# Pipe inspection crawler

## Who needs it and why
Drainage contractors survey main sewers from a van. They need a tethered, wheeled crawler with a powered camera lift and a camera that pans and rotates, for pipes with silt, rubble and stepped joints.

## Targets
- Pipes of 500 to 1,000 mm bore, with the lens within 5% of the bore from the pipe's centre
- Passes over debris 60 mm high
- Drives at 0.15 m/s or more, pulls 200 N of tether on wet concrete, turns on the spot
- Camera: endless rotation, pan of at least 120° each way; a view behind for reversing
- Can be located from the street at 512 Hz, 640 Hz and 33 kHz
- At most 750 mm long with its tether plug, to turn in a 1,000 mm manhole chamber
- At most 50 kg, for two people to lift

## Loads and environment
- 820 N on the lowering rope
- 2,000 N on the tether when hauled out
- 150 N pressing down on the camera carrier
- Sewage and grit; IP68 at 5 m of water, with a leak warning

## Must work with
- Our reel: 300 m of tether with 1.5 mm² supply cores, 120 V DC, 210 W, CAN and PAL video
- Our tether coupling: M28 x 1.5, keyed, seven pins
- The reel's stop button cuts all power. The crawler must then roll when hauled, and the camera must stay up.
- A later kit of six 140 mm wheels for narrower pipes, fitted without opening the body

## Business
- 150 a year, in small batches
- Works cost up to €12,000 each; dedicated tooling up to €10,000 in all
- We are a small precision workshop. One fitter builds each crawler with hand tools, and there is no money for moulds or dies.

## Design

**Loads and layout**

1. **Grip sets the weight.** Pulling 200 N at a friction of 0.5 needs 400 N on the wheels, or 41 kg. The nominal mass is 41 kg, and my piece-by-piece estimate is 41.5 kg. One that came out at 38 kg would grip with only 0.5 x 38 x 9.81 = 186 N, so each crawler is weighed when finished, and a light one gets water with antifreeze in its inner tubes. Each tube holds about 1.7 litres; 0.75 litres in each of the four make up 3 kg. The rope load covers the higher figure: 2 x 41.8 kg x 9.81 = 820 N.

2. **Four large tyres on a six-axle body.** Six 140 mm wheels alone would leave 70 − 47 = 23 mm under the belly. Pneumatic tyres of 250 x 84 mm leave 125 − 47 = 78 mm. The later kit still needs three stations a side, so the axles stand 160 mm apart, which leaves 20 mm between 140 mm wheels. The large tyres use the outer stations and the middle axles stay bare. The price is two more sealed axles.

3. **One motor a side, with gears to every axle.** A motor at each wheel would have to lie across the body, but the 42 mm gearmotor is 131 mm long and the bay is 88 mm wide. So two motors lie lengthwise. Each drives the rear axle through a 15:45 bevel pair, and nine 20-tooth gears of module 2 link the side's three axles. If one wheel hangs over a joint, the other gets the side's whole torque.
   - Speed: 45 rpm / 3 = 15 rpm, or 0.196 m/s.
   - Pull: 7 N m x 3 = 21 N m, taken as 18 after losses; 2 x 18 / 0.125 = 288 N.
   - Turning on the spot at friction 1 asks about 20 N m a side. The current limit allows 24.
   - At that peak the pinion, ahead of the losses, sees 9.3 N m on a 9.7 mm mean radius, about 960 N. A bracket therefore puts a needle bearing beyond its teeth, so that it doesn't overhang the clutch.
   - An electromagnetic tooth clutch opens when power fails, so the wheels roll.

4. **A brass hull.** Aluminium would weigh less than a third as much, and the missing grip would have to come back as ballast. A solid brass block of 423 x 136 x 100 mm weighs 49 kg, most of it to be cut away. Sand casting needs little more than a pattern, which keeps tooling low. The casting is milled all over and nickel-plated.

**Getting the lens to the centre**

5. **How high the centre lies.** The tyre's crown has a 55 mm radius and the track is 244 mm. The pipe's centre is thus 55 + √((R − 55)² − 122²) above the tyres' lowest plane: 207 mm in a 500 mm pipe and 483 mm in a 1,000 mm one.

6. **A parallelogram lift.** A single arm would need a second drive to keep the camera level. Two pairs of 320 mm links do it with one. They swing from −2.5° to 51° and carry the lens from 190 to 453 mm. Links of 240 mm would reach only 391 mm, 92 short in the largest pipe. Lowered, the carrier and its lower lamp pod sink into a scoop in the nose, which keeps the crawler low.

7. **A worm that holds without power.** A single-start worm drives a 28-tooth bronze wheel. Its lead angle is atan(2/24) = 4.8°, shallow enough to hold the arm at ordinary greased friction: it needs 0.08, against about 0.1.
   - Moving: about 2.5 kg at 320 mm and 2.5 kg of links at half that ask 12 N m, against 20 rated. A 250 N gas spring helps.
   - Standing: 150 N x 0.32 m = 48 N m, and the arm's own 12 make 60, or 30 N m per lower link. Across the splined eye of the 4 mm stainless plate that is about 104 MPa.
   - A ten-turn potentiometer on the worm, which makes 4.2 turns over the stroke, gives the height after a power cut.

**A camera that survives knocks**

8. **Friction in both camera drives.** Small 12 V gearmotors drive both axes 4:1. A blow on the head could strip their gearboxes, so each large gear is held by sprung friction and slips at about 0.4 N m, which is 0.1 N m at the gearbox. Magnets and Hall sensors read the rotation, and the pan's middle and limits, at the joint itself, not its gear, and stay true after a slip.

9. **Travel.** Rotation is endless, through a six-way slip ring. Pan runs 135° each way, with hard stops at 140°. Its wires coil under a cap, which is simpler than a second slip ring.

10. **Lamps and rear view.** Two pods on the carrier hold three LEDs each; the upper one also carries the rear camera.

**Water, rope and tether**

11. **Sealing.** Body, camera and carrier are filled with nitrogen to 0.2 bar, and each watches its own pressure for leaks, with a sensor on its board; the boards are drawn bare. Both pods open into the carrier through their wire holes, so its sensor warns of a leak in any of the three. The carrier's fill valve sits in its underside, 5 mm behind the lower pod, so the filling adapter needs a nose 9 mm thick and 50 mm long. Axles and lift shaft have twin-lip seals rated at 1 bar, behind acetal grit rings; the axles' seal tracks are hard-chromed.

12. **Lowering.** Two hinged arms carry a 16 mm rope bar. At 820 N x 138 mm / 4 = 28 N m it sees 70 MPa. The arms stop at 80°, so they fall back when unhooked.

13. **Hauling.** The tether socket sits in a 14 mm tail wall on four M4 screws, 500 N each.

14. **Locating.** Brass would screen a transmitter coil, so the coil sits in an acetal tube on the tail, 12 mm clear of the metal.

**Power and cables**

15. The tether's loop has 0.6 km x 13.3 Ω/km = 8 Ω and loses 14 V at 1.75 A, which leaves 185 W of the reel's 210. An isolated 200 W converter makes 24 V. Motors, clutches, transmitter and elevator draw 6.75 A together, or 162 W. The converter cools into the body through a pad.

16. One 4.5 mm screened cable leaves the deck by a gland, turns in a U ahead of the lift shaft, is tied to the left lower link and enters the carrier's back.

**Making, at 150 a year**

- Body: sand-cast, then milled. Its bays open from above and below.
- Covers, lid, belly plate, tower, carrier, pods and head: 6061 aluminium milled from stock, with corner radii for ordinary cutters.
- Rims, flanges, barrel and fork: turned 6061, then milled or drilled.
- Axles, lift shaft, spindle, trunnions and couplings: turned 316 stainless; seal tracks ground where shafts run in lip seals.
- Links, lowering arms, lugs, saddles and arm cover: laser-cut 316 sheet, bent where needed. This needs no dies.
- Drive gears: hobbed 42CrMo4. Large camera gears: hobbed brass.
- Bought: tyres, gearmotors, clutches, bevel gears, worm wheel, bearings, seals, gas spring, converter, slip ring, zoom block and lenses.

**Assembly and service**

1. Fit idlers, axles and gears, except the idlers that cover the bulkhead's screws.
2. Build both motors, clutches and pinions on the bulkhead; lift it in from below, screw it from the gear chambers and add the last idlers.
3. Screw on the lowering arm's lugs, whose feet the side covers overlap, and close the covers; add drive pins, power board, tether socket, transmitter, drive board and belly plate.
4. Build lift and valve block on the deck lid, with the carrier on its links; plug in and close.
5. Add lowering arm, camera, wheels and tether.

A wheel comes off with one captive screw. With their set screws loosened, the drive pins slide out by hand, so a side cover can then be unscrewed and drawn off. The camera leaves by one hand-turned ring.

**Check against the brief**

- Lens at centre: met when looking ahead. Exact at 500 mm; 30 mm low at 1,000 mm, where 50 is allowed. Panned 90°, it stands 27 mm off the axis: missed at 500 mm, where 25 is allowed, and at 1,000 mm when looking down. The head must be shorter and the lift higher, unless the buyer needs this only when looking ahead.
- Debris: met, 78 mm against 60.
- Speed: met by calculation, 0.196 m/s against 0.15.
- Pull: not shown yet. The drive gives 288 N, and grip at the 0.5 assumed above gives 0.5 x 41 x 9.81 = 201 N. That leaves almost nothing in hand, so the friction is to be tested. If it is lower, ballast must be added, and the rope load rises.
- Turning: about 20 N m is above the 18 rated, so the controls must keep turns short; heating to be tested.
- Camera travel: met, endless and 135°. Rated torque is 0.22 N m against an estimated need of 0.2, so stiff seals could stall it; to be tested, and stronger motors fitted if they do.
- Rear view: met with the lift raised. Lowered, as in a 500 mm pipe, the arm cover hides the middle of the picture's lower half: partly missed. The controls must therefore raise the lift before reversing, which takes the lens off centre meanwhile, a point still to be put to the buyer; the upper pod's top stands 77 mm above the lens, so 250 − 77 = 173 mm are free there. Raised by 150 mm, the rear camera looks over the cover's ridge down to about 24° below level, so the whole picture clears only if its lens takes in no more than 48° from top to bottom. That lens has still to be chosen; the model doesn't name one yet.
- Locating: to be tested through soil.
- Length: met, 666 mm of 750 from lens to the plug's end.
- Mass: met, 41 kg nominal and 41.5 kg estimated, of 50.
- IP68: to be tested, as are seal wear in grit and corrosion where aluminium meets brass in sewage.
- Leak warning: planned for body, camera and carrier, but the sensors aren't in the model yet and their alarm pressure must be set; the carrier's sensor also covers both pods, which share its space.
- Rope, tether and carrier loads: the stresses worked above reach about half of 316's yield of 205 MPa; the whole paths are to be proof-loaded.
- Reel: power not shown yet. To carry 162 W of load, the converter must be chosen for over 87% efficiency. Turning with the lift running takes about 173 W, so the controls must prevent it. Coupling as given; CAN and PAL are to be tested over 300 m.
- Power cut: clutches open and the worm holds by design; to be tested under vibration. If it creeps, the lift motor needs a brake.
- Small wheels: met, since all six axle ends lie outside the body.
- Cost: not costed; parts, labour and tooling must be priced before release. The cast body, laser-cut links, two drive motors in place of four and bought drives serve it.

Still open: the crawler hangs roughly level, so under a 600 mm cover it must be tipped with the tether; the buyer must say if that will do. Four deck screws lie under the arm and need an angled key. The head's harness must be plugged with the fork held 45 mm off the barrel. A trial build must show that one fitter can manage both.

design.py (build123d, millimetres) builds the pieces and their assembly, and ends with product, the parts list, where each made piece names the folder of its shop programs. Its other words: bodies: what moves as one, the first standing still; joins: how the copies of a body hold; joints: a tree, each at 0 in the pose drawn; stops: copies that meet at the end of a range; loops: pins that close a linkage; couples: gears, screws, belts and cables; rolls: how it runs on the floor; order: each copy with the way it comes from, and how far; show: about six seconds of the product at work; along: threaded on before the wire is fixed; yearly: how many are made in a year; spec: the ratings, loads, sizes and flows of such a product; drives: what moves each axis; tools: tool points with their payload; harnesses: wires and cables with their ends, holds and runs, cut to length. Part 1 of 5:

FILE: design.py
"""Tethered sewer inspection crawler on four pneumatic wheels, with a powered elevator and a pan and rotate camera.

It looks toward -y, and +x is its left side.
"""

import math

from build123d import *


# Directions and alignments
LEFT, RIGHT, BACK, FRONT, UP, DOWN = (1, 0, 0), (-1, 0, 0), (0, 1, 0), (0, -1, 0), (0, 0, 1), (0, 0, -1)
SIDES = (1, -1)
STANDING = (Align.CENTER, Align.CENTER, Align.MIN)
HANGING = (Align.CENTER, Align.CENTER, Align.MAX)

# ISO metric threads, clearance holes to ISO 273, fits, O-ring grooves
PITCH = {1.6: 0.35, 2: 0.4, 2.5: 0.45, 3: 0.5, 4: 0.7, 5: 0.8, 6: 1, 8: 1.25}
CLEAR = {1.6: 1.8, 2: 2.4, 2.5: 2.9, 3: 3.4, 4: 4.5, 5: 5.5, 6: 6.6, 8: 9}
CAP_HEAD = {2: (3.8, 1.5), 2.5: (4.5, 2), 3: (5.5, 2.5), 4: (7, 3), 5: (8.5, 4), 6: (10, 5)}  # head, key
BUTTON_HEAD = {2.5: (4.7, 1.5), 3: (5.7, 2), 4: (7.6, 2.5), 5: (9.5, 3), 6: (10.5, 4)}
SUNK_KEY = {1.6: 0.9, 2: 1.3, 3: 2, 4: 2.5, 5: 3}
SUNK_HEAD = 2.24  # ISO 10642, times the thread
PRESS, JOURNAL, PLAY, LEAD_IN = 0.02, 0.01, 0.04, 0.5  # one ring of each bearing is tight by JOURNAL, and the other slides with as much
MINI_PRESS, CUP_PRESS, FIRM_PRESS, SOFT_PRESS, PILOT_PLAY = 0.005, 0.03, 0.05, 0.1, 0.15  # miniature bearings; drawn cups in aluminium; pins that only their fit holds; acetal rings; the fork's pilot
GROOVE = {2: (2.7, 1.55), 1.5: (2, 1.15), 1: (1.6, 0.75)}  # cord: width, depth

# Wheels; z runs outward along the axle from the tyre's middle
TYRE_D, TYRE_W, TRACK, WHEELBASE = 250, 84, 244, 320
AXLE_Z = TYRE_D / 2
CROWN_R, KNOB_H, TREAD_PITCHES, CARCASS = 55, 5.5, 32, 6
KNOB_ROWS = ((-28, -9, 9, 28), (-22, 0, 22))  # degrees round the crown, in turn
SHOULDER_ANGLE = 45
BEAD_D, BEAD_W = 101.6, 54  # 4 inch rim
RIM_D, RIM_FLANGE, RIM_PILOT_D, RIM_PILOT = 112, 6, 60, 7
DISH_D, DISH_FLOOR, DISH_MOUTH_R = 70, -9, 6
RIM_BOLT_R, RIM_BOLTS, RIM_BAND_T, BEAD_TOE = 38, 6, 1, 9
VALVE_ANGLE, VALVE_Z, VALVE_R, VALVE_THREAD, VALVE_FOOT_D, VALVE_SLOT = 28, 11, 26.5, 7.7, 11.5, 12.5  # TR87 bent valve, ISO 4570 8V1
RIM_BOLT_START = VALVE_ANGLE + 180 / RIM_BOLTS
LOCK_D, LOCK_H, LOCK_KEY, LOCK_NECK, LOCK_L = 24, 6, 4, 5.5, 11.5  # it reaches the axle only once the rim has gone over the drive pin

# Body; its origin is the middle of the middle axle
BODY_HALF, NOSE, TAIL, BODY_TOP, BODY_BOTTOM = 68, -201, 222, 59, -41
NOSE_CHAMFER, BODY_EDGE = 6, 2
SCOOP_HALF, SCOOP_FLOOR, STEP_Y, STEP_Z, SCOOP_BACK = 38, -21, -146, 12, -103
LEDGE_HALF, LEDGE_Z, LEDGE_BACK, LEDGE_CHAMFER, LEDGE_EDGE_END, RAMP_R = 58, 45, -118, 7, -124, 9
NOSE_HOLES = [(-187 + 31 * k, 51) for k in range(3)]
BAY_HALF, BAY_FRONT, BAY_BACK, BAY_R, SUMP_FRONT, SUMP_TOP = 44, -86, 208, 10, -138, 1
SHELF_Y, SHELF_Z = (-74, -12), (23, 27)  # carries the drive board
CHAMBER_X, CHAMBER_R, CHAMBER_SEAL_R = 53, 24, 27.5  # gear chamber
COVER_T, COVER_L, COVER_H, BOSS_D, BOSS_X = 8, 388, 94, 52, 87
COVER_SCREWS = [(y, z) for y in (-184, -120, -40, 40, 120, 184) for z in (-35, 35)]
LID_HALF, LID_FRONT, LID_T, SEAL_LAND = 60, -100, 4, 3.5
DECK = BODY_TOP + LID_T
LID_SCREWS_Y = (-94, -62, -4, 52, 106, 160, 216)
LID_SIDE_SCREWS = [(s * 54, y) for s in SIDES for y in LID_SCREWS_Y]
LID_END_SCREWS = [(s * x, y) for x, y in ((18, LID_SCREWS_Y[0]), (40, LID_SCREWS_Y[-1])) for s in SIDES]  # the rear pair holds the lid down beside the tower
LID_SCREWS = LID_SIDE_SCREWS + LID_END_SCREWS
BELLY_FRONT, BELLY_T = -152, 6
BELLY_SCREWS = [(s * 56, y) for s in SIDES for y in (-145, -93, -52, 10, 61, 108, 163, 215)] + [(0, -146), (0, 216)]

# Wheel drive: stations along x, from the middle outward
AXLES_Y = (-WHEELBASE / 2, 0, WHEELBASE / 2)
GEAR_M, GEAR_TEETH, GEAR_FACE, GEAR_BACKLASH = 2, 20, 10, 0.12
GEAR_STEP = GEAR_M * GEAR_TEETH
IDLERS_Y = tuple(y + k * GEAR_STEP for y in AXLES_Y[:2] for k in (1, 2, 3))
AXLE_D, WHEEL_SEAT_D, COLLAR_D, AXLE_FLOAT = 18, 17, 24, 0.3  # a new seal passes the wheel's seat and its cross hole loosely
DRIVE_END_X, CROWN_X, INNER_X, COLLAR_X, OUTER_X, TRACK_X, DRIVE_PIN_X, AXLE_END_X = 30, 33, 46, 64, 66, 75, 92.5, 108
AXLE_SEAL, AXLE_SEAL_X, SEAL_SHOULDER_D, TRACK_CONE = (AXLE_D, 30, 8), 76.5, 27, 1.8  # two sprung lips back to back, with grease between them
GRIT_RING_X = AXLE_SEAL_X + AXLE_SEAL[2]
AXLE_THREAD_L, PIN_SCREW_L, PIN_PLAY, PIN_MOUTH_D = 13.5, 5, 0.03, 7.3  # the drive pin's set screw lies under the wheel lock, in the same thread
GEAR_HEX, GEAR_HEX_D, CROWN_HEX, CROWN_HEX_D = 17, 19.4, 13, 14.8  # across the flats, and over the turned corners
CLIP_D, CLIP_GROOVE = 12, (11.5, 1.1)  # DIN 471
IDLER_PIN_D, IDLER_PIN_L, IDLER_HOLE_L, IDLER_BUSH_D, DRIVE_PIN_D, DRIVE_PIN_L, DRIVE_SLOT = 10, 28, 10.5, 14, 6, 32, 8
BEVEL_M, PINION_TEETH, CROWN_TEETH, BEVEL_FACE = 1.5, 15, 45, 10
MOTOR_X, BULKHEAD_Y, BULKHEAD_T, BULKHEAD_H, BULKHEAD_SCREW_Z = 22, 66, 10, 43, 17.5
CLUTCH_D, CLUTCH_L, CLUTCH_BOLT_R, CLUTCH_SHAFT_D, CLUTCH_SPIGOT = 42, 36, 17, 10, (26, 1.5)
PINION_HUB_D, PINION_BACK, PINION_PIN, PINION_PIN_D = 20, 46, 41.5, 4
PINION_BEARING, BRACKET_FOOT, BRACKET_RIB, BRACKET_HALF, BRACKET_REACH = (6, 10, 8), (80, 34, 5), 17, 28.5, 25  # HK0608, beyond each pinion's toe
DRIVE_MOTOR = dict(d=42, gear=50, can=67, encoder=14, shaft=22, flat=16, boss=25, bolt_r=16, thread=4, start=0)
LIFT_MOTOR = dict(d=36, gear=39.5, can=57, encoder=14, shaft=20, flat=15, boss=22, bolt_r=14, thread=3, start=45)
BEARINGS = {"6904": (20, 37, 9), "6902": (15, 28, 7), "7903": (17, 30, 7), "6804": (20, 32, 7), "6803": (17, 26, 5), "6802": (15, 24, 5), "MR128": (8, 12, 3.5)}

# Rear fittings
TETHER_Z, TETHER_PILOT_D, TETHER_PILOT, TETHER_BOLT_R, TETHER_INSERT_D, TETHER_INSERT_Z = 17, 24, 10, 19, 18, (-2, 12)
TETHER_NOSE, TETHER_MOUTH_D, TETHER_THREAD, TETHER_THREAD_L, TETHER_SEAL_Z = 32, 20, (28, 1.5), 13, 15.5
TETHER_KEY, TETHER_KEY_R, TETHER_PEG_R, TETHER_PIN_R = 3, 11.5, 7.5, 5.5
TETHER_KEY_L, TETHER_NUT_L, TETHER_PIN_L = 9.5, 8, 6  # the key meets first, then the thread, then the contacts
SONDE_X, SONDE_Z, SONDE_ROD, SONDE_WINDING, SONDE_GAP = -34, -24, (10, 64), (15.8, 42), 12  # it lies along the pipe; foam keeps it off the brass
SONDE_TUBE_D, SONDE_BORE, SONDE_FLANGE, SONDE_SEAL_D, SONDE_SCREW_R, SONDE_WIRE_R, SONDE_WIRE_D = 28, 16, (52, 32, 12), 26, 20, 7.5, 7

# Valve block on the deck
BLOCK_AT, BLOCK_SIZE = (-26, 29), (32, 38, 21)
BLOCK_SEAL, BLOCK_SCREWS = (28, 34, 5), [(s * 9.5, -s * 9) for s in SIDES]  # screwed from below, inside its O-ring
BLOCK_WELL, BLOCK_WELL_D, BLOCK_WELL_H, FILL_AT, GLAND_Z = (0, -2), 14, 8.5, (-5, -9), 11

# Lowering arm; its origin is its pivot
BAIL_AT, BAIL_X, PLATE_T = (-32, 71), 69, 4
BAIL_REST = BAIL_AT[1] - COVER_H / 2
ROPE_BAR_AT, ROPE_BAR_D, ROPE_SPIGOT, ROPE_THREAD_L = (315, 5.5), 16, (12, 10), 17  # the crawler hangs on it; diameter and flats of its spigots
SPIGOT_PLAY, ROPE_WASHER = 0.15, (6.4, 18, 1.6)  # in the arms' laser-cut eyes; ISO 7093
HOOK_COLLAR_D, HOOK_GROOVE, HOOK_COLLARS_W = 26, (8, 18), 24  # the hook lies in a vee between two collars: its floor and its mouth
BAIL_STOP, BAIL_HEEL = 80, 22  # short of upright, so that it falls back; its flat heel then lies on the side cover
BAIL_OUTLINE = [(-12, -15), (24, -BAIL_REST), (250, -BAIL_REST), (325, -1), (325, 17), (236, 0), (143, 4)]
LUG_HALF, LUG_FOOT, LUG_R, LUG_SCREWS = 24, -30, 14, [(-14, -21), (14, -21)]

# Elevator; in a link, x runs from the front pivot to the rear one
LIFT_AT, LINK_L, UPPER_OFFSET = (141, 79), 320, (65, 24)
CAMERA_Z, CAMERA_LOW, LIFT_STROKE = 280, 190, 263
LIFT_ANGLE, LIFT_MIN, LIFT_MAX = (math.degrees(math.asin((z - AXLE_Z - LIFT_AT[1]) / LINK_L)) for z in (CAMERA_Z, CAMERA_LOW, CAMERA_LOW + LIFT_STROKE))
LOWER_X, UPPER_X, LOWER_R, UPPER_R = 44, 36, 12, (11, 14)
LOWER_KNEE = ((66, 27), (71, 2))
LIFT_HEEL, LIFT_TOP_STOP = (12, 26), LIFT_MAX + 1  # at the top the lower links' heels land on the deck
LIFT_LOW_STOP = math.degrees(math.asin((LEDGE_Z + LOWER_R - LIFT_AT[1]) / LINK_L))  # at the bottom their noses land on the ledges
UPPER_BELLY = [(195, -7), (75, 0)]
PIVOT_D, BUSH_D, BUSH_FLANGE_D, END_PLAY = 10, 12, 18, 0.2
CAP_D, CAP_T, CAP_BOLT_R, STUD_D, STUD_FLATS = 28, 8, 9.5, 23, 21
ROOF, ROOF_W, ROOF_T, ROOF_BEND_R, ROOF_CORNER = [(8, 13), (85, 29), (335, 18)], 92, 1.5, 2, 3  # underside of the arm cover
SADDLE_T, SADDLE_WEB, SADDLE_SCREW_X, SADDLES_AT = 4, 20, 26, (45, 267)
FRONT_LEG, FRONT_LEG_SCREW, STRUT_EYE = [(-10, -22), (46, -45), (60, -30), (60, -17), (10, -10)], (53, -24), (42, -36)
REAR_LEG, REAR_LEG_SCREW = [(-10, -20), (14, -20), (22, -30), (32, -30), (32, -17), (10, -10)], (26, -24)
STRUT_X, STRUT_ANCHOR, STRUT_TUBE, STRUT_ROD, STRUT_SPACER = 26.5, (24, 12), (16, 116), 138, 2
TOWER_HALF, TOWER_Y, TOWER_TOP, TOWER_LUG_Y, TOWER_SEAL = 23, (-38, 77), 36, 53, (48, 78, 8)
TOWER_FOOT, TOWER_FLANGE = DECK - LIFT_AT[1], 3.3
TOWER_SCREWS = [(s * 18.5, y) for s in SIDES for y in (-16, 16)]
LIFT_SHAFT_D, LIFT_LAND_D, LIFT_BEARING_X, WHEEL_SLOT = 15, 16.8, 8.5, 15
LIFT_SEAL, LIFT_SEAL_X = (LIFT_SHAFT_D, 25, 7), 14  # two sprung lips back to back on each side, led over the splines on a sleeve
LIFT_GRIT_RING_X = LIFT_SEAL_X + LIFT_SEAL[2]
SPLINES, SPLINE_D = 8, 3.2  # half-round, between the lift shaft and each lower link
WORM_M, WORM_D, WORM_TEETH, WORM_L, WORM_FACE, WORM_BACKLASH = 2, 24, 28, 24, 14, 0.15  # a lead angle under 5 degrees holds the arm
WORM_DROP = (WORM_D + WORM_M * WORM_TEETH) / 2
WORM_LEAD, WORM_TIP_D, WORM_ROOT_D, WORM_NECK_D = math.pi * WORM_M, WORM_D + 2 * WORM_M, WORM_D - 2.4 * WORM_M, 19
WORM_SHOULDER, WORM_END, WORM_SCREW, WORM_BORES = 26, 33, 22.5, (-16.5, 19.5)  # from the worm's middle
WORM_SHIM = (22, 30, 0.5)  # DIN 988, picked to leave the bearings 0.02 to 0.1 of end play
SENSOR_D, SENSOR_L, SENSOR_THREAD, SENSOR_BUSH, SENSOR_SHAFT = 22, 19, (9, 0.75), 7, (6, 21)  # ten-turn potentiometer
HOUSING_HALF, HOUSING_Z, HOUSING_BACK, MOTOR_PLATE_T = 25, (-17, WORM_DROP + TOWER_FOOT - LID_T), 41, 5
MOTOR_PLATE_SCREWS = [(s * 20.5, z) for s in SIDES for z in (-12, 12)]

# Carrier and pods; the origin is the lower front pivot
CARRIER_HALF, CARRIER_Y, CARRIER_TOP, BACK_T = 30 - END_PLAY, (-12, 40), 31, 5
CARRIER_POCKET, CARRIER_FLOOR, CARRIER_SEAL, CARRIER_GLAND_Z = (40, 38, 5.5), 6, (46, 44, 8), 6
BACK_SCREWS = [(s * 25, z) for s in SIDES for z in (-26, 26)]
BLANKING_SCREWS = [(s * 12, 36) for s in SIDES]  # in the accessory threads behind the upper pod
CARRIER_FILL_Y = 34  # in the underside, between the lower pod and the back's O-ring
EAR_T, EAR_H, EAR_R, EAR_SCREWS = 5, 14, 10, [(-3, UPPER_OFFSET[1]), (27, UPPER_OFFSET[1])]
CHEEK_T, CHEEK_BOX, CHEEK_SCREWS = 3, (-11, -29, 38, 12), [(-3, -19), (26, -23.5)]
POD_FRONT, POD_BEZEL_T, POD_WAIST, POD_BACK, POD_R, POD_FLOOR = -22, 6, 12, 29, 14.5, -7
POD_LEDS, POD_SCREW_Z, LENS_D = [(-19.5, 50.5), (19.5, 50.5), (0, 62)], 44.5, 21
POD_BOLTS, POD_BOLT_SEAT, POD_WIRE_Y = [(s * 8.5, 21) for s in SIDES], 66, 17
POD_WALL, PAD_T, PAD_GAP, BONDED_SEAL, POD_SCREW_SINK = 3, 1, 0.8, (3.05, 4.1, 6.35, 1.2), 3.7
POD_STEP_X, POD_STEP_Y, POD_STEP_Z = 21, -8, 64.8  # the ledge along each shoulder
CAN_Z, CAN_D, CAN_L, CAN_BORE, CAN_FLOOR, CAN_PILOT_D, CAN_SEAL_D = 57, 38, 31, 30, 2, 9, 30
CAN_PILLARS, CAN_WINDOW, CAN_WINDOW_Z = [(0, s * 11) for s in SIDES], (32, 3), 26

# Camera; z runs forward from the carrier's face, y is up
SOCKET_D, SOCKET_T, SOCKET_BOLT_R, SOCKET_PILOT_D, SOCKET_PILOT, SOCKET_NOSE, SOCKET_THREAD = 38, 3, 15.5, 24, 12, 12, 24
SPIGOT_D, SPIGOT_TIP, INSERT_D, INSERT_L, KEY_PIN_Z, SOCKET_SEAL_Z, SPIGOT_SEAL_Z = 18, -4, 10, 5, 4.5, -8, 9  # the key meets before the thread
INSERT_PIN_R, INSERT_KEY_X, INSERT_KEY, INSERT_KEYWAY, INSERT_PEG_D = 2.5, -4.8, (2.4, 3), (2.5, 3.5), 1.2  # a rib clocks each insert in its shell
SNAP_Z, SNAP_WIRE = 13.4, 1.6  # DIN 7993 A18
RING_D, RING_Z, RING_SEAT_D, RING_PRESS, RING_FLUTES = 74, (43, 65), 68, 0.13, 14
BARREL_D, COLLAR_Z, BARREL_BORE, BARREL_BACK, BARREL_SEAL_R = 80, (65.5, 74.5), 54, 22.5, 29.5
BARREL_SEAL = (20, 28, 4)  # two back to back
FORK_BOLT_R, FORK_BOLT_ANGLES, CAMERA_FILL_Z = 35.3, (25, 155, 205, 335), 69.5
REAR_BEARING_Z, SPINDLE_COLLAR_Z, SPIDER_Z, SPINDLE_END = 31, (38, 39.5), (45, 47), 55
# Both camera gears are held by friction alone, and slip at about 0.4 N m: twice what the axes need, and half of what their motors' gears bear
ROTATE_LAND, ROTATE_JOURNAL_D, ROTATE_SPRING, LAND_RELIEF = (26, 30), 20, (21, 27, 0.4, 2), 0.2  # the spring's bore, outside, sheet and fitted height
PAN_LAND, PAN_WEB, PAN_BOSS = (22, 28), (-0.5, 0.8), (4.3, 2.7)  # from the inner end of the pan gear's teeth
PAN_SPRING, PAN_SPRINGS, PAN_SCREW = (4.2, 8, 0.4, 0.5), 5, (4, 14, 3)  # the screw's shoulder, its length and that of its thread
SPIDER_BOLT_R, SPIDER_BOLT_ANGLES, SPIDER_LIP = 21.8, (30, 150, 270), 1.8
SLIP_RING_D, SLIP_RING_Z, SPINDLE_BORE = 12.5, (33, 53), 9
FINE_M, FINE_TEETH, FINE_PINION, FINE_FACE, FINE_BACKLASH = 0.5, 64, 16, 3, 0.05
FINE_CENTRES = FINE_M * (FINE_TEETH + FINE_PINION) / 2
MICRO_SCREW, MICRO_WALL, MICRO_GEAR_GAP, MICRO_SHAFT_D, MICRO_FLAT = 4.5, 2, 2.5, 3, 2.5  # N20 motor with its D shaft
PAN_Z, FORK_END, FORK_HALF, FLAT_START, FLAT_BLEND, SLOT_HALF, SLOT_FLOOR = 121, 141, 32, 77.5, 12, 23.5, 78
FORK_WAIST, FORK_BLEND = [(39.5, COLLAR_Z[1]), (37, 100), (35.3, FORK_END)], 1.5  # radius, z; the round on its edges
PAN_CAP_D, PAN_CAP_H, PAN_CAP_THREAD, PAN_CAP_PITCH, PAN_CAP_CORE, PAN_CAP_SKIRT, PAN_CAP_HOLLOW, PAN_CAP_SEAL_D = 33, 4, 24, 0.75, 23.3, 3.4, (20.6, 2.5), 27.5
RECESS_X, TRUNNION_D, TRUNNION_SEAT_D, TRUNNION_FLANGE_D, TRUNNION_FLAT, CHANNEL_X = 26.5, 8, 12, 14, 3, 26.3
TRUNNION_TIP_D, TRUNNION_TRACK_D, TRUNNION_BORE, PAN_SEAL_CORD, BACKUP_T, THRUST_T, PAN_MOUTH = 7, 8.8, 4.5, 1.78, 0.5, 0.4, 0.25
# Head; its origin is on the pan axis
HEAD_HALF, HEAD_EDGE, HEAD_CROWN, HEAD_Z, HEAD_SWING_R = 23, 26, 30, (-34, 22), 39.5
HEAD_POCKET, HEAD_FLOOR, HEAD_SEAL = (34, 46, 5.2), -27, (37.6, 49.6, 7)
BEZEL_FACE, BEZEL_BROW, BEZEL_ROUND, BEZEL_SCREWS = 32, 28.5, 0.8, [(s * 19.8, y) for s in SIDES for y in (-23, 23)]
WINDOW_D, WINDOW_Z, LENS_RECESS_D = 20, 27.5, 29
STRIP_SIZE, STRIP_Y, STRIP_FLOOR, STRIP_LEDGE, STRIP_WIRE_Y, STRIP_WINDOW_T = (28, 10), 22.5, 24.5, 27.5, 20.8, 4
STRIP_WIRES, WIRE_BUSH = [(s * 4, s * STRIP_WIRE_Y, HEAD_Z[1]) for s in SIDES], (3, 4, STRIP_FLOOR - HEAD_Z[1])
LASERS, LASER_D = [(-14, 12), (14, -12)], 4
FRAME_X, FRAME_HALF, FRAME_TOP, FRAME_SCREW_Y, ZOOM_SCREW_Y = (-11, 13.3), 21, -12.5, 17.5, 11.8
ZOOM_SIZE, MAGNET_R, MAGNET = (26, 28, 27), 11.5, (3, 2)
PAN_RANGE, PAN_STOP, PAN_STOP_R, PAN_STOP_PIN, PAN_GROOVE = 135, 140, 8, (2, 6), (2.6, 1.3)  # a pin of the head runs in a groove of the pan hub

# Boards: outline and screw holes about each board's middle
BOARD_T, THIN_BOARD_T = 1.6, 1
DRIVE_BOARD, DRIVE_BOARD_Y, DRIVE_STANDOFF = (84, 62), -43, 5
DRIVE_BOARD_HOLES = [(s * 38, y) for s in SIDES for y in (-26.5, 26.5)]
POWER_BOARD, POWER_BOARD_Y, CONVERTER, CONVERTER_PAD_T = (84, 48), -110, (57.9, 36.8, 12.7), 0.5  # quarter brick
POWER_BOARD_HOLES = [(s * 24.85, y) for s in SIDES for y in (-14, 14)]
# DOSA pins 1 to 8, place and hole: the brick sits on the board's back, so this is its pin side, on which they run clockwise
CONVERTER_PINS = {(25.4, 7.62 * k): 1.3 for k in (1, 0, -1)} | {(-25.4, 3.81 * k): 1.8 if abs(k) == 2 else 1.3 for k in range(-2, 3)}
CARRIER_BOARD, CARRIER_STANDOFF = (38, 36), 3
CARRIER_BOARD_HOLES = [(-14.5, 13.5), (14.5, -13.5)]
CAMERA_BOARD_D, CAMERA_STANDOFF, HALL_R = 52, 10, 12  # the Hall sensors lie on the flat peak of the ring magnet's axial field
HEAD_BOARD, HEAD_BOARD_Y, HEAD_BOARD_Z = (26, 27), 14.5, 1
HEAD_BOARD_HOLES = [(-10, 10.5), (10, -10.5)]
STRIP_BOARD = (25.6, 7.6)


# ---------------------------------------------------------------- features that many pieces share


def at(point, way):
    """A place whose z points along way."""
    return Location(Plane(point, z_dir=way))


def polar(r, angle, *rest):
    return (r * math.cos(math.radians(angle)), r * math.sin(math.radians(angle)), *rest)


def bolt_circle(r, count, z, start=0):
    return [polar(r, start + 360 * k / count, z) for k in range(count)]


def drill(points, way, d, depth):
    """Holes into a face that looks along way."""
    with Locations(*[at(p, way) for p in points]):
        Cylinder(d / 2, depth, align=HANGING, mode=Mode.SUBTRACT)


def tap(points, way, d, depth, blind=True):
    """Tapped holes; in a blind one the tap drill goes two pitches further."""
    drill(points, way, d, depth)
    if blind:
        drill(points, way, round(d - PITCH[d] + 0.001, 2 if d < 3 else 1), depth + 2 * PITCH[d])


def cone_mouth(points, way, d, depth):
    with Locations(*[at(p, way) for p in points]):
        Cone(d / 2 - depth, d / 2, depth, align=HANGING, mode=Mode.SUBTRACT)


def countersink(points, way, d, depth):
    drill(points, way, CLEAR[d], depth)
    cone_mouth(points, way, SUNK_HEAD * d, (SUNK_HEAD - 1) * d / 2)


def counterbore(points, way, d, depth, sunk):
    drill(points, way, CLEAR[d], depth)
    drill(points, way, CAP_HEAD[d][0] + 0.5, sunk)


def seat(points, way, d, depth):
    """A fitting bore with its lead-in."""
    drill(points, way, d, depth)
    cone_mouth(points, way, d + 2 * LEAD_IN, 1.5 * LEAD_IN)


def slab(plane, centre, size, amount, r=0.0, mode=Mode.ADD):
    """A rectangle with corners of radius r, extruded from a plane."""
    with BuildSketch(plane) as outline:
        with Locations(centre):
            RectangleRounded(*size, r) if r else Rectangle(*size)
    extrude(outline.sketch, amount=amount, mode=mode)


def bay(half, y, z, r=0.0, mode=Mode.SUBTRACT):
    """A pocket or block on the centre line, between two y and two z."""
    slab(Plane.XY.offset(z[0]), (0, sum(y) / 2), (2 * half, y[1] - y[0]), z[1] - z[0], r, mode)


def outline_of(points, plane=Plane.XY, r=0.0):
    with BuildSketch(plane) as outline:
        with BuildLine():
            Polyline(*points, close=True)
        make_face()
        if r:
            fillet(outline.vertices(), r)
    return outline.sketch


def turn(*profile, mode=Mode.ADD):
    """Revolves (diameter, z) corners about z. A third number chamfers that corner, or rounds it if negative."""
    with BuildSketch(Plane.XZ) as section:
        with BuildLine():
            Polyline(*[(p[0] / 2, p[1]) for p in profile], close=True)
        make_face()
        for d, z, size in (p for p in profile if len(p) == 3):
            corner = section.vertices().sort_by_distance((d / 2, z, 0))[0]
            chamfer(corner, size) if size > 0 else fillet(corner, -size)
    revolve(section.sketch, Axis.Z, mode=mode)


def seal_groove(plane, centre, path, cord):
    """The groove of an O-ring that lies along a rounded rectangle (width, height, radius)."""
    (w, h, r), (wide, deep) = path, GROOVE[cord]
    with BuildSketch(plane) as groove:
        with Locations(centre):
            RectangleRounded(w + wide, h + wide, r + wide / 2)
            RectangleRounded(w - wide, h - wide, r - wide / 2, mode=Mode.SUBTRACT)
    extrude(groove.sketch, amount=-deep, mode=Mode.SUBTRACT)


def round_groove(point, way, d, cord):
    """The groove of an O-ring of mean diameter d, in a face that looks along way."""
    wide, deep = GROOVE[cord]
    with BuildSketch(Plane(point, z_dir=way)) as groove:
        Circle((d + wide) / 2)
        Circle((d - wide) / 2, mode=Mode.SUBTRACT)
    extrude(groove.sketch, amount=-deep, mode=Mode.SUBTRACT)


def hex_flats(z0, z1, flats):
    """Six flats on a shaft, for a bore of this width."""
    with BuildSketch(Plane.XY.offset(z0)) as waste:
        Circle(flats)
        RegularPolygon((flats - PRESS) / 2, 6, major_radius=False, mode=Mode.SUBTRACT)
    extrude(waste.sketch, amount=z1 - z0, mode=Mode.SUBTRACT)


def flatted(d, flats):
    """A circle with two flats, which lie along x."""
    with BuildSketch() as outline:
        Circle(d / 2)
        Rectangle(2 * d, flats, mode=Mode.INTERSECT)
    return outline.sketch


def d_section(d, over_flat):
    """A circle with one flat, which lies along x."""
    with BuildSketch() as outline:
        Circle(d / 2)
        with Locations((0, over_flat)):
            Rectangle(d, d, mode=Mode.SUBTRACT)
    return outline.sketch


def two_flats(z0, z1, flats):
    """Two flats on a round piece, so far apart."""
    for s in SIDES:
        slab(Plane.XY.offset(z0), (0, s * flats), (2 * flats, flats), z1 - z0, mode=Mode.SUBTRACT)


def plug_groove(d, bore, z, cord=1.5):
    """The corners of an O-ring's groove round a plug of diameter d."""
    wide, deep = GROOVE[cord]
    return [(d, z - wide / 2), (bore - 2 * deep, z - wide / 2), (bore - 2 * deep, z + wide / 2), (d, z + wide / 2)]


def heel(drop, swing, *reach):
    """Points of an arm that lie drop under its pivot, and reach behind it, once its rear has risen by swing."""
    return [tuple(Vector(s, -drop).rotate(Axis.Z, -swing))[:2] for s in reach]


def hex_socket(z, key, depth):
    with BuildSketch(Plane.XY.offset(z)) as socket:
        RegularPolygon(key / 2, 6, major_radius=False)
    extrude(socket.sketch, amount=-depth, mode=Mode.SUBTRACT)


def flank(module, teeth, backlash):
    """(radius, half the tooth's angle) at the root, and at the start, middle and tip of a 20 degree involute."""
    r, pressure = module * teeth / 2, math.radians(20)
    base, root, tip = r * math.cos(pressure), r - 1.25 * module, r + module
    start = max(base, root + 0.1 * module)

    def half(radius):
        roll = math.acos(base / max(radius, base))
        return math.degrees((math.pi * module / 2 - backlash) / (2 * r) + math.tan(pressure) - pressure - math.tan(roll) + roll)

    return [(radius, half(radius)) for radius in (root, start, r, tip)]


def gear_outline(module, teeth, backlash, z=0.0):
    """Involute teeth, the first one along +x."""
    (root, foot), *curve = flank(module, teeth, backlash)
    step, (tip, land) = 360 / teeth, curve[-1]
    edges = []
    for a in (k * step for k in range(teeth)):
        for s in SIDES:
            points = [polar(r, a + s * half) for r, half in curve]
            edges += [Edge.make_line(polar(root, a + s * foot), points[0]), Edge.make_three_point_arc(*points)]
        edges += [Edge.make_line(polar(tip, a - land), polar(tip, a + land)), Edge.make_line(polar(root, a + foot), polar(root, a + step - foot))]
    return Pos(0, 0, z) * Face(Wire(edges))


def roof_plane(s):
    """The arm cover's underside at s along the upper link: x along it, y out of it."""
    (s0, t0), (s1, t1) = ROOF[:2] if s < ROOF[1][0] else ROOF[1:]
    return Plane((s, t0 + (t1 - t0) * (s - s0) / (s1 - s0), 0), x_dir=(s1 - s0, t1 - t0, 0), z_dir=UP)


def on_saddle(which, point):
    """Where a point of a saddle's leg lies in the upper link."""
    return tuple(roof_plane(SADDLES_AT[which]).from_local_coords(point))[:2]


def pod_outline(plane, r):
    """The rounded triangle round a pod's three lamps."""
    with BuildSketch(plane) as outline:
        Polygon(*POD_LEDS, align=None)
        offset(amount=r)
    return outline.sketch


def head_outline(z):
    with BuildSketch(Plane.XY.offset(z)) as outline:
        with BuildLine():
            for s in SIDES:
                ThreePointArc((-HEAD_HALF, s * HEAD_EDGE), (0, s * HEAD_CROWN), (HEAD_HALF, s * HEAD_EDGE))
                Line((s * HEAD_HALF, -HEAD_EDGE), (s * HEAD_HALF, HEAD_EDGE))
        make_face()
        fillet(outline.vertices(), 2)
    return outline.sketch


def across(y):
    """The plane square to y, with x to the left and z up as its axes; it looks forward."""
    return Plane.XZ.offset(-y)


LID_SEAL = (2 * (BAY_HALF + SEAL_LAND), BAY_BACK - BAY_FRONT + 2 * SEAL_LAND, BAY_R + SEAL_LAND)
BELLY_SEAL = (LID_SEAL[0], BAY_BACK - SUMP_FRONT + 2 * SEAL_LAND, LID_SEAL[2])
COVER_SEAL = (WHEELBASE + 2 * CHAMBER_SEAL_R, 2 * CHAMBER_SEAL_R, CHAMBER_SEAL_R - 1)
LID_SEAL_AT, BELLY_SEAL_AT = (0, (BAY_FRONT + BAY_BACK) / 2), (0, (SUMP_FRONT + BAY_BACK) / 2)
TETHER_SCREWS = [(x, TETHER_Z + z) for x, z, _ in bolt_circle(TETHER_BOLT_R, 4, 0, 45)]
BULKHEAD_SCREWS = [(BULKHEAD_Y + BULKHEAD_T / 2, s * BULKHEAD_SCREW_Z) for s in SIDES]
MOTOR_SCREWS = [(s * MOTOR_X + x, z) for s in SIDES for x, z, _ in bolt_circle(DRIVE_MOTOR["bolt_r"], 4, 0)]
CLUTCH_SCREWS = [(s * MOTOR_X + x, z) for s in SIDES for x, z, _ in bolt_circle(CLUTCH_BOLT_R, 4, 0, 45)]
SADDLE_SCREWS = [on_saddle(0, FRONT_LEG_SCREW), on_saddle(1, REAR_LEG_SCREW)]
POD_FACE, POD_SEAL_R, PAD_FLOOR = POD_FRONT + POD_BEZEL_T, POD_R - POD_WALL / 2, POD_FLOOR + PAD_GAP
PAN_MOTOR_X = FRAME_X[1] - MICRO_WALL
PAN_GEAR_X = PAN_MOTOR_X + MICRO_GEAR_GAP
PAN_SCREW_X = PAN_GEAR_X + PAN_BOSS[1] + PAN_SCREW[1]
PAN_SPRING_X = PAN_SCREW_X - PAN_SPRINGS * PAN_SPRING[3]
PAN_GLAND_X = HEAD_POCKET[0] / 2 + BEARINGS["MR128"][2]
PAN_MAGNETS = [polar(MAGNET_R, a, FINE_FACE) for a in (-PAN_RANGE, 0, PAN_RANGE)]  # home shows its north pole, both limits their south poles
ROTATE_GEAR_Z = SPIDER_Z[1] - MICRO_GEAR_GAP - FINE_FACE
INSERT_PINS = bolt_circle(INSERT_PIN_R, 6, SPIGOT_TIP + INSERT_L)  # contacts 1 to 6 of the camera's plug
SPRING_COLLAR_Z = ROTATE_GEAR_Z + ROTATE_SPRING[3]
SONDE_SCREWS, SONDE_WIRE_X, SONDE_FLOOR = [(SONDE_X + s * SONDE_SCREW_R, SONDE_Z) for s in SIDES], SONDE_X + SONDE_WIRE_R, SONDE_GAP + SONDE_ROD[1]


# ---------------------------------------------------------------- chassis


def make_body():
    with BuildPart() as body:
        bay(BODY_HALF, (NOSE, TAIL), (BODY_BOTTOM, BODY_TOP), mode=Mode.ADD)
        chamfer(body.edges().filter_by(Axis.Z), NOSE_CHAMFER)
        chamfer(body.edges().group_by(Axis.Z)[-1], BODY_EDGE)
        # the nose takes the lower pod, the carrier and the links when the elevator is down
        bay(SCOOP_HALF, (NOSE - 20, STEP_Y), (SCOOP_FLOOR, BODY_TOP), BAY_R)
        bay(SCOOP_HALF, (NOSE - 20, SCOOP_BACK), (STEP_Z, BODY_TOP), BAY_R)
        bay(LEDGE_HALF, (NOSE - 20, LEDGE_BACK), (LEDGE_Z, BODY_TOP), BAY_R)
        mouth = body.edges().group_by(Axis.Y)[0]
        chamfer([e for e in mouth if abs(e.center().X) < SCOOP_HALF + 0.1 and e.center().Z > BODY_BOTTOM + 1], BODY_EDGE)
        with BuildSketch(Plane.XY.offset(LEDGE_Z)):  # the ledges slope up to the deck
            with Locations((0, LEDGE_BACK - 20)):
                RectangleRounded(2 * LEDGE_HALF, 40, RAMP_R)
        extrude(amount=(BODY_TOP - LEDGE_Z) * math.sqrt(2), dir=(0, 1, 1), mode=Mode.SUBTRACT)
        brow, low = NOSE + LEDGE_CHAMFER, LEDGE_Z - 2 * LEDGE_CHAMFER  # and fall away in front
        waste = [(NOSE - LEDGE_CHAMFER, low), (brow, LEDGE_Z), (brow, BODY_TOP), (brow + 20, BODY_TOP), (brow + 20, BODY_TOP + 20), (NOSE - 20, BODY_TOP + 20), (NOSE - 20, low)]
        extrude(outline_of(waste, Plane.YZ, 5.2), amount=BODY_HALF, both=True, mode=Mode.SUBTRACT)
        with BuildSketch(Plane.XY.offset(LEDGE_Z - BODY_EDGE)):  # the mouth's chamfer runs on along the ledges
            with Locations((0, NOSE)):
                RectangleRounded(2 * SCOOP_HALF, 2 * (LEDGE_EDGE_END - NOSE), 3)
        extrude(amount=BODY_EDGE, taper=-45, mode=Mode.SUBTRACT)
        # motor bay from below, board bay from above, a shelf between them
        bay(BAY_HALF, (SUMP_FRONT, BAY_BACK), (BODY_BOTTOM, SUMP_TOP), BAY_R)
        bay(BAY_HALF, (BAY_FRONT, BAY_BACK), (SUMP_TOP, SHELF_Z[0]), BAY_R)
        bay(BAY_HALF, (BAY_FRONT, BAY_BACK), (SHELF_Z[1], BODY_TOP), BAY_R)
        bay(BAY_HALF, (SHELF_Y[1], BAY_BACK), SHELF_Z, BAY_R)
        bay(BAY_HALF - BAY_R, (BAY_FRONT, SHELF_Y[0]), SHELF_Z, 5.5)
        seal_groove(Plane.XY.offset(BODY_TOP), LID_SEAL_AT, LID_SEAL, 2)
        tap([(x, y, BODY_TOP) for x, y in LID_SCREWS], UP, 4, 10)
        tap([(x, DRIVE_BOARD_Y + y, SHELF_Z[1]) for x, y in DRIVE_BOARD_HOLES], UP, 3, SHELF_Z[1] - SHELF_Z[0], blind=False)
        tap([(x, y, BODY_BOTTOM) for x, y in BELLY_SCREWS], DOWN, 4, 10)
        tap([(x, POWER_BOARD_Y + y, SUMP_TOP) for x, y in POWER_BOARD_HOLES], DOWN, 3, 6)
        for s in SIDES:  # gear chambers
            way, wall = (s, 0, 0), s * CHAMBER_X
            with BuildSketch(Plane.YZ.offset(wall)):
                SlotCenterToCenter(WHEELBASE, 2 * CHAMBER_R)
            extrude(amount=s * (BODY_HALF - CHAMBER_X), mode=Mode.SUBTRACT)
            seat([(wall, y, 0) for y in AXLES_Y], way, BEARINGS["6902"][1] + JOURNAL, CHAMBER_X - INNER_X)
            drill([(s * INNER_X, y, 0) for y in AXLES_Y], way, 26, INNER_X - BAY_HALF)
            seat([(wall, y, 0) for y in IDLERS_Y], way, IDLER_PIN_D - PRESS, IDLER_HOLE_L)
            with Locations(*[at((wall - s * IDLER_HOLE_L, y, 0), way) for y in IDLERS_Y[:2]]):  # the drill's point, over the sump
                Cone(0, IDLER_PIN_D / 2 - PRESS, 0.3 * IDLER_PIN_D, align=HANGING, mode=Mode.SUBTRACT)
            countersink([(wall, y, z) for y, z in BULKHEAD_SCREWS], way, 4, CHAMBER_X - BAY_HALF)
            tap([(s * BODY_HALF, y, z) for y, z in COVER_SCREWS], way, 5, 10)
            tap([(s * BODY_HALF, y, z) for y, z in NOSE_HOLES], way, 4, BODY_HALF - LEDGE_HALF, blind=False)
            slab(Plane.YZ.offset(s * BODY_HALF), BAIL_AT, (2 * LUG_HALF + 0.6, -2 * LUG_FOOT + 0.6), -s * PLATE_T, 3.2, Mode.SUBTRACT)
            tap([(s * (BODY_HALF - PLATE_T), BAIL_AT[0] + y, BAIL_AT[1] + z) for y, z in LUG_SCREWS], way, 5, 10)
        seat([(0, TAIL, TETHER_Z)], BACK, TETHER_PILOT_D, TAIL - BAY_BACK)
        tap([(x, TAIL, z) for x, z in TETHER_SCREWS + SONDE_SCREWS], BACK, 4, 9)
        drill([(SONDE_WIRE_X, TAIL, SONDE_Z)], BACK, SONDE_WIRE_D, TAIL - BAY_BACK)
    return body.part


def make_side_cover():
    """z runs outward from the body's side."""
    boss, bearing_floor = BOSS_X - BODY_HALF, TRACK_X + AXLE_FLOAT - BODY_HALF
    with BuildPart() as cover:
        slab(Plane.XY, (0, 0), (COVER_L, COVER_H), COVER_T, 6)
        chamfer(cover.edges().group_by(Axis.Z)[-1], 1)
        with Locations(*[(y, 0) for y in AXLES_Y]):
            Cylinder(BOSS_D / 2, boss, align=STANDING)
        chamfer(cover.edges().group_by(Axis.Z)[-1], 1)
        seat([(y, 0, 0) for y in AXLES_Y], DOWN, BEARINGS["6904"][1] + JOURNAL, bearing_floor)
        seat([(y, 0, boss) for y in AXLES_Y], UP, AXLE_SEAL[1], BOSS_X - AXLE_SEAL_X)
        drill([(y, 0, boss) for y in AXLES_Y], UP, SEAL_SHOULDER_D, boss)
        seat([(y, 0, 0) for y in IDLERS_Y], DOWN, IDLER_PIN_D + PLAY, 4.5)
        seal_groove(Plane.XY.reverse(), (0, 0), COVER_SEAL, 2)
        countersink([(y, z, COVER_T) for y, z in COVER_SCREWS], UP, 5, COVER_T)
    return cover.part


def grit_ring(seal, width):
    """Pressed into the seal's seat, it closes on the track, and its sharp outer edge scrapes silt off; the space behind it is full of grease."""
    bore, d = seal[0] + SOFT_PRESS, seal[1] + SOFT_PRESS
    with BuildPart() as ring:
        turn((bore, 0, 1), (d, 0, 0.3), (d, width), (bore, width))
    return ring.part


def make_axle_grit_ring():
    return grit_ring(AXLE_SEAL, BOSS_X - GRIT_RING_X)


def make_lift_grit_ring():
    return grit_ring(LIFT_SEAL, TOWER_HALF - LIFT_GRIT_RING_X)


def make_deck_lid():
    with BuildPart() as lid:
        bay(LID_HALF, (LID_FRONT, TAIL), (0, LID_T), 5, Mode.ADD)
        chamfer(lid.edges().group_by(Axis.Z)[-1], LEAD_IN)
        bay(WHEEL_SLOT / 2, (LIFT_AT[0] - 30, LIFT_AT[0] + 30), (0, LID_T), 3.5)  # for the worm wheel
        countersink([(x, y, LID_T) for x, y in LID_SCREWS], UP, 4, LID_T)
        drill([(x, LIFT_AT[0] + y, LID_T) for x, y in TOWER_SCREWS], UP, CLEAR[4], LID_T)
        with Locations(BLOCK_AT):
            drill([(x, y, LID_T) for x, y in BLOCK_SCREWS], UP, CLEAR[3], LID_T)
            drill([(*BLOCK_WELL, LID_T)], UP, BLOCK_WELL_D, LID_T)
    return lid.part


def make_belly_plate():
    with BuildPart() as plate:
        bay(BODY_HALF - 1, (BELLY_FRONT, TAIL), (-BELLY_T, 0), 8, Mode.ADD)
        chamfer(plate.edges().group_by(Axis.Z)[0], 1)
        seal_groove(Plane.XY, BELLY_SEAL_AT, BELLY_SEAL, 2)
        countersink([(x, y, -BELLY_T) for x, y in BELLY_SCREWS], DOWN, 4, BELLY_T)
    return plate.part


def make_bulkhead():
    """z runs from the motors' face to the clutches'."""
    half = BAY_HALF - PLAY / 2
    with BuildPart() as wall:
        Box(2 * half, BULKHEAD_H, BULKHEAD_T, align=STANDING)
        chamfer(wall.edges().filter_by(Axis.Z), 1)
        drill([(0, WORM_DROP - LIFT_AT[1], BULKHEAD_T)], UP, LIFT_MOTOR["d"] + 2, BULKHEAD_T)  # under the lift motor
        seat([(s * MOTOR_X, 0, BULKHEAD_T) for s in SIDES], UP, DRIVE_MOTOR["boss"] + PLAY, BULKHEAD_T)
        counterbore([(x, y, BULKHEAD_T) for x, y in MOTOR_SCREWS], UP, 4, BULKHEAD_T, 4.5)
        tap([(x, y, BULKHEAD_T) for x, y in CLUTCH_SCREWS], UP, 3, BULKHEAD_T, blind=False)
        for s in SIDES:
            tap([(s * half, z, BULKHEAD_T / 2) for _, z in BULKHEAD_SCREWS], (s, 0, 0), 4, 9)
    return wall.part


def make_pinion_bracket():
    """It sits on both clutches' spigots and reaches between the pinions, so that each runs between two bearings; z runs rearward."""
    (*foot, foot_t), (_, seat_d, wide) = BRACKET_FOOT, PINION_BEARING
    end = BRACKET_REACH + wide
    with BuildPart() as bracket:
        slab(Plane.XY, (0, 0), foot, foot_t, 3)
        slab(Plane.XY, (0, 0), (2 * BRACKET_HALF, BRACKET_RIB), end, 5)
        for s in SIDES:  # room for the pinions
            centre = (s * (BRACKET_RIB + BRACKET_HALF) / 2, (foot_t + BRACKET_REACH) / 2)
            slab(across(BRACKET_RIB / 2), centre, (BRACKET_HALF, BRACKET_REACH - foot_t), BRACKET_RIB, 5.2, Mode.SUBTRACT)
        drill([(s * MOTOR_X, 0, 0) for s in SIDES], DOWN, CLUTCH_SPIGOT[0] + PRESS, 2 * foot_t + 1)
        seat([(s * MOTOR_X, 0, end) for s in SIDES], UP, seat_d - CUP_PRESS, wide + 2)
        drill([(x, y, foot_t) for x, y in CLUTCH_SCREWS], UP, CLEAR[3], foot_t)
    return bracket.part


def make_tether_socket():
    pilot, nose, floor, step = TETHER_PILOT_D - PLAY, TETHER_THREAD[0], TETHER_INSERT_Z[0], TETHER_NOSE - TETHER_KEY_L - LEAD_IN
    with BuildPart() as shell:
        turn((TETHER_INSERT_D + 1, -TETHER_PILOT), (pilot, -TETHER_PILOT, 1), *plug_groove(pilot, TETHER_PILOT_D, -4, 2), (pilot, 0), (48, 0), (48, 4, LEAD_IN),
             (25.5, 4), (25.5, TETHER_NOSE - TETHER_THREAD_L), (nose, TETHER_NOSE - TETHER_THREAD_L), (nose, TETHER_NOSE, 1), (TETHER_MOUTH_D, TETHER_NOSE, LEAD_IN), (TETHER_MOUTH_D, step),
             (TETHER_INSERT_D, step - 3), (TETHER_INSERT_D, floor), (2 * TETHER_PEG_R, floor), (2 * TETHER_PEG_R, floor - 4), (TETHER_INSERT_D + 1, floor - 4))
        drill(bolt_circle(TETHER_BOLT_R, 4, 4, 45), UP, CLEAR[4], 4)
        drill([(TETHER_KEY_R - TETHER_KEY / 2, 0, TETHER_NOSE)], UP, TETHER_KEY + 0.2, TETHER_NOSE - step)  # for the plug's key
        drill([(TETHER_PEG_R - 0.2, 0, floor)], UP, TETHER_KEY + 0.1, 4)  # for the insert's peg
    return shell.part


def make_sonde_cover():
    (d, flats, flange), end, mouth = SONDE_FLANGE, SONDE_FLOOR + 4, 2 * SONDE_WIRE_R + SONDE_WIRE_D
    with BuildPart() as cover:
        turn((mouth, 0), (d, 0), (d, flange, 1), (SONDE_TUBE_D, flange, -1.5), (SONDE_TUBE_D, end, -6), (0, end), (0, SONDE_FLOOR), (SONDE_BORE, SONDE_FLOOR),
             (SONDE_BORE, flange - 2), (mouth, 4))
        two_flats(0, flange, flats)
        round_groove((0, 0, 0), DOWN, SONDE_SEAL_D, 1.5)
        drill(bolt_circle(SONDE_SCREW_R, 2, flange), UP, CLEAR[4], flange)
    return cover.part

def make_valve_block():
    wide, long, high = BLOCK_SIZE
    with BuildPart() as block:
        slab(Plane.XY, (0, 0), (wide, long), high, 1.5)
        chamfer(block.edges().group_by(Axis.Z)[-1], LEAD_IN)
        drill([(*BLOCK_WELL, 0)], DOWN, BLOCK_WELL_D, BLOCK_WELL_H)  # meets the fill hole below its valve
        seal_groove(Plane.XY.reverse(), (0, 0), BLOCK_SEAL, 1.5)
        tap([(x, y, 0) for x, y in BLOCK_SCREWS], DOWN, 3, 8)
        drill([(0, long / 2, GLAND_Z)], BACK, 12, 9)  # M12 x 1.5 gland
        drill([(0, long / 2, GLAND_Z)], BACK, 10.5, long / 2 - BLOCK_WELL[1])
        tap([(*FILL_AT, high)], UP, 5, 13)
    return block.part


def make_valve_cap():
    with BuildPart() as cap:
        turn((0, -5), (5, -5, LEAD_IN), (5, -1.5), (3.8, -1.5), (3.8, 0), (10, 0), (10, 2.5, 0.8), (0, 2.5))
        hex_socket(2.5, 2.5, 1.6)
        drill([(0, 0, 2.5)], UP, 2.5, 1.9)
    return cap.part


# ---------------------------------------------------------------- wheel drive and wheels


def axle(*inner_end):
    """The bearings are pressed on from each end. The seal's track is hard-chromed and ground, and a 16 degree cone leads the lips onto it."""
    inner, outer = (BEARINGS[name][0] + JOURNAL for name in ("6902", "6904"))
    nose = WHEEL_SEAT_D - PLAY
    turn(*inner_end, (inner, INNER_X + LEAD_IN), (inner, CHAMBER_X), (GEAR_HEX_D, CHAMBER_X, LEAD_IN), (GEAR_HEX_D, COLLAR_X), (COLLAR_D, COLLAR_X), (COLLAR_D, OUTER_X),
         (outer, OUTER_X), (outer, TRACK_X, LEAD_IN), (AXLE_D, TRACK_X), (AXLE_D, BOSS_X), (nose, BOSS_X + TRACK_CONE), (nose, AXLE_END_X, 1), (0, AXLE_END_X))
    hex_flats(CHAMBER_X, COLLAR_X, GEAR_HEX)
    drill([(AXLE_D / 2, 0, DRIVE_PIN_X)], LEFT, DRIVE_PIN_D + PIN_PLAY, AXLE_D)  # the pin slides in and out by hand
    for s in SIDES:
        cone_mouth([(s * WHEEL_SEAT_D / 2, 0, DRIVE_PIN_X)], (s, 0, 0), PIN_MOUTH_D, 1)
    tap([(0, 0, AXLE_END_X)], UP, 6, AXLE_THREAD_L)


def make_axle():
    with BuildPart() as shaft:
        axle((0, INNER_X), (BEARINGS["6902"][0] - 2 * LEAD_IN, INNER_X))
    return shaft.part


def make_drive_axle():
    groove, wide = CLIP_GROOVE
    with BuildPart() as shaft:
        axle((0, DRIVE_END_X), (CLIP_D, DRIVE_END_X, LEAD_IN), (CLIP_D, CROWN_X - wide), (groove, CROWN_X - wide), (groove, CROWN_X), (CROWN_HEX_D, CROWN_X, LEAD_IN),
             (CROWN_HEX_D, INNER_X))
        hex_flats(CROWN_X, INNER_X, CROWN_HEX)
    return shaft.part


def make_axle_gear():
    length = COLLAR_X - CHAMBER_X
    with BuildPart() as gear:
        extrude(gear_outline(GEAR_M, GEAR_TEETH, GEAR_BACKLASH, length - GEAR_FACE), amount=GEAR_FACE, dir=UP)
        Cylinder(11, length, align=STANDING)
        hex_socket(length, GEAR_HEX, length)
        cone_mouth([(0, 0, length)], UP, GEAR_HEX + 2 * LEAD_IN, 1.5 * LEAD_IN)
    return gear.part


def make_idler_gear():
    end = BODY_HALF - CHAMBER_X - LEAD_IN
    with BuildPart() as gear:
        extrude(gear_outline(GEAR_M, GEAR_TEETH, GEAR_BACKLASH, 1), amount=GEAR_FACE, dir=UP)
        turn((0, 1), (20, 1), (20, end, LEAD_IN), (0, end))
        seat([(0, 0, end)], UP, IDLER_BUSH_D - PRESS, end)
    return gear.part


def make_rim():
    bead, face = BEAD_W / 2, BEAD_W / 2 + RIM_FLANGE
    hub, socket_floor = -bead - RIM_PILOT, AXLE_END_X - TRACK / 2
    with BuildPart() as rim:
        turn((6, socket_floor), (WHEEL_SEAT_D, socket_floor), (WHEEL_SEAT_D, hub, 1), (RIM_PILOT_D - PLAY, hub, LEAD_IN), (RIM_PILOT_D - PLAY, -bead), (BEAD_D, -bead, 1),
             (BEAD_D, bead), (RIM_D, bead, -1.5), (RIM_D, face, -1.5), (DISH_D, face, -DISH_MOUTH_R), (DISH_D, DISH_FLOOR, -3), (6, DISH_FLOOR))
        with BuildSketch(Plane.XY.offset(hub)):  # takes the axle's drive pin
            SlotOverall(DRIVE_PIN_L + 6, DRIVE_PIN_D + 0.2)
        extrude(amount=DRIVE_SLOT, mode=Mode.SUBTRACT)
        tap(bolt_circle(RIM_BOLT_R, RIM_BOLTS, -bead, RIM_BOLT_START), DOWN, 5, 12)
        drill([polar(BEAD_D / 2, VALVE_ANGLE, VALVE_Z)], polar(1, VALVE_ANGLE, 0), VALVE_SLOT, 20)
        with BuildSketch(Plane.XY.offset(hub)):  # the bent valve slides in with the tyre
            SlotCenterPoint(polar(BEAD_D / 2, VALVE_ANGLE), polar(VALVE_R, VALVE_ANGLE), VALVE_SLOT + 0.5)
        extrude(amount=VALVE_Z - hub, mode=Mode.SUBTRACT)
    return rim.part


def make_rim_flange():
    with BuildPart() as flange:
        turn((RIM_PILOT_D, 0), (RIM_D, 0, -1.5), (RIM_D, RIM_FLANGE, -1.5), (RIM_PILOT_D, RIM_FLANGE, LEAD_IN))
        countersink(bolt_circle(RIM_BOLT_R, RIM_BOLTS, 0, RIM_BOLT_START), DOWN, 5, RIM_FLANGE)
    return flange.part


def make_wheel_lock():
    """Screwed through the rim's tapped web, its neck then turns freely there: it is captive."""
    with BuildPart() as lock:
        turn((0, -LOCK_L), (6, -LOCK_L, 0.7), (6, -LOCK_NECK), (4.6, -LOCK_NECK), (4.6, 0), (LOCK_D, 0), (LOCK_D, LOCK_H, 2), (0, LOCK_H))
        hex_socket(LOCK_H, LOCK_KEY, 3)
        drill([(0, 0, LOCK_H)], UP, LOCK_KEY, 3.4)
    return lock.part


# ---------------------------------------------------------------- lowering arm


def make_lug():
    with BuildPart() as lug:
        with BuildSketch():
            add(outline_of([(-LUG_HALF, LUG_FOOT), (LUG_HALF, LUG_FOOT), (LUG_HALF, -10), (14, LUG_R), (-14, LUG_R), (-LUG_HALF, -10)], r=4))
            Circle((PIVOT_D - PRESS) / 2, mode=Mode.SUBTRACT)
        extrude(amount=PLATE_T)
        countersink([(x, y, PLATE_T) for x, y in LUG_SCREWS], UP, 5, PLATE_T)
    return lug.part


def make_lowering_arm():
    tip, root = heel(BAIL_REST, BAIL_STOP, -BAIL_HEEL, -4)
    with BuildPart() as arm:
        with BuildSketch() as plate:
            add(outline_of([tip, root, *BAIL_OUTLINE]))
            corner, *others = plate.vertices().sort_by_distance((*tip, 0))
            fillet(others, 6)
            fillet(plate.vertices().sort_by_distance(corner)[0], 2)
            Circle(PIVOT_D / 2, mode=Mode.SUBTRACT)
            add(Pos(ROPE_BAR_AT) * flatted(*ROPE_SPIGOT), mode=Mode.SUBTRACT)
        extrude(amount=PLATE_T)
    return arm.part


def make_arm_pin():
    end, seat_d = BAIL_X - BODY_HALF + 2 * PLATE_T + 2 * END_PLAY, PIVOT_D - PRESS + FIRM_PRESS
    with BuildPart() as pin:
        turn((0, -3), (16, -3, LEAD_IN), (16, 0), (seat_d, 0), (seat_d, PLATE_T), (PIVOT_D - 2 * PLAY, PLATE_T + LEAD_IN), (PIVOT_D - 2 * PLAY, end, 0.3), (0, end))
        tap([(0, 0, end)], UP, 5, 8.2)
    return pin.part


def tie_rod(d, half, thread, middle=()):
    with BuildPart() as rod:
        turn((0, -half), (d, -half, 0.3), *middle, (d, half, 0.3), (0, half))
        for s in SIDES:
            tap([(0, 0, s * half)], (0, 0, s), thread, 10)
    return rod.part


def make_rope_bar():
    """The vee keeps the hook in the middle. The flatted spigots carry the load and the hook's twist, so that the screws only clamp."""
    (spigot, flats), end, flare = (size - SPIGOT_PLAY for size in ROPE_SPIGOT), BAIL_X + PLATE_T - END_PLAY, (HOOK_COLLAR_D - ROPE_BAR_D) / 2
    half = [(ROPE_BAR_D, HOOK_GROOVE[0] / 2), (HOOK_COLLAR_D, HOOK_GROOVE[1] / 2), (HOOK_COLLAR_D, HOOK_COLLARS_W / 2), (ROPE_BAR_D, HOOK_COLLARS_W / 2 + flare, -4),
            (ROPE_BAR_D, BAIL_X), (spigot, BAIL_X), (spigot, end, LEAD_IN), (0, end)]
    with BuildPart() as bar:
        turn(*[(d, -z, *rest) for d, z, *rest in reversed(half)], *half)
        for s in SIDES:
            two_flats(s * BAIL_X, s * end, flats)
            tap([(0, 0, s * end)], (0, 0, s), 6, ROPE_THREAD_L)
    return bar.part
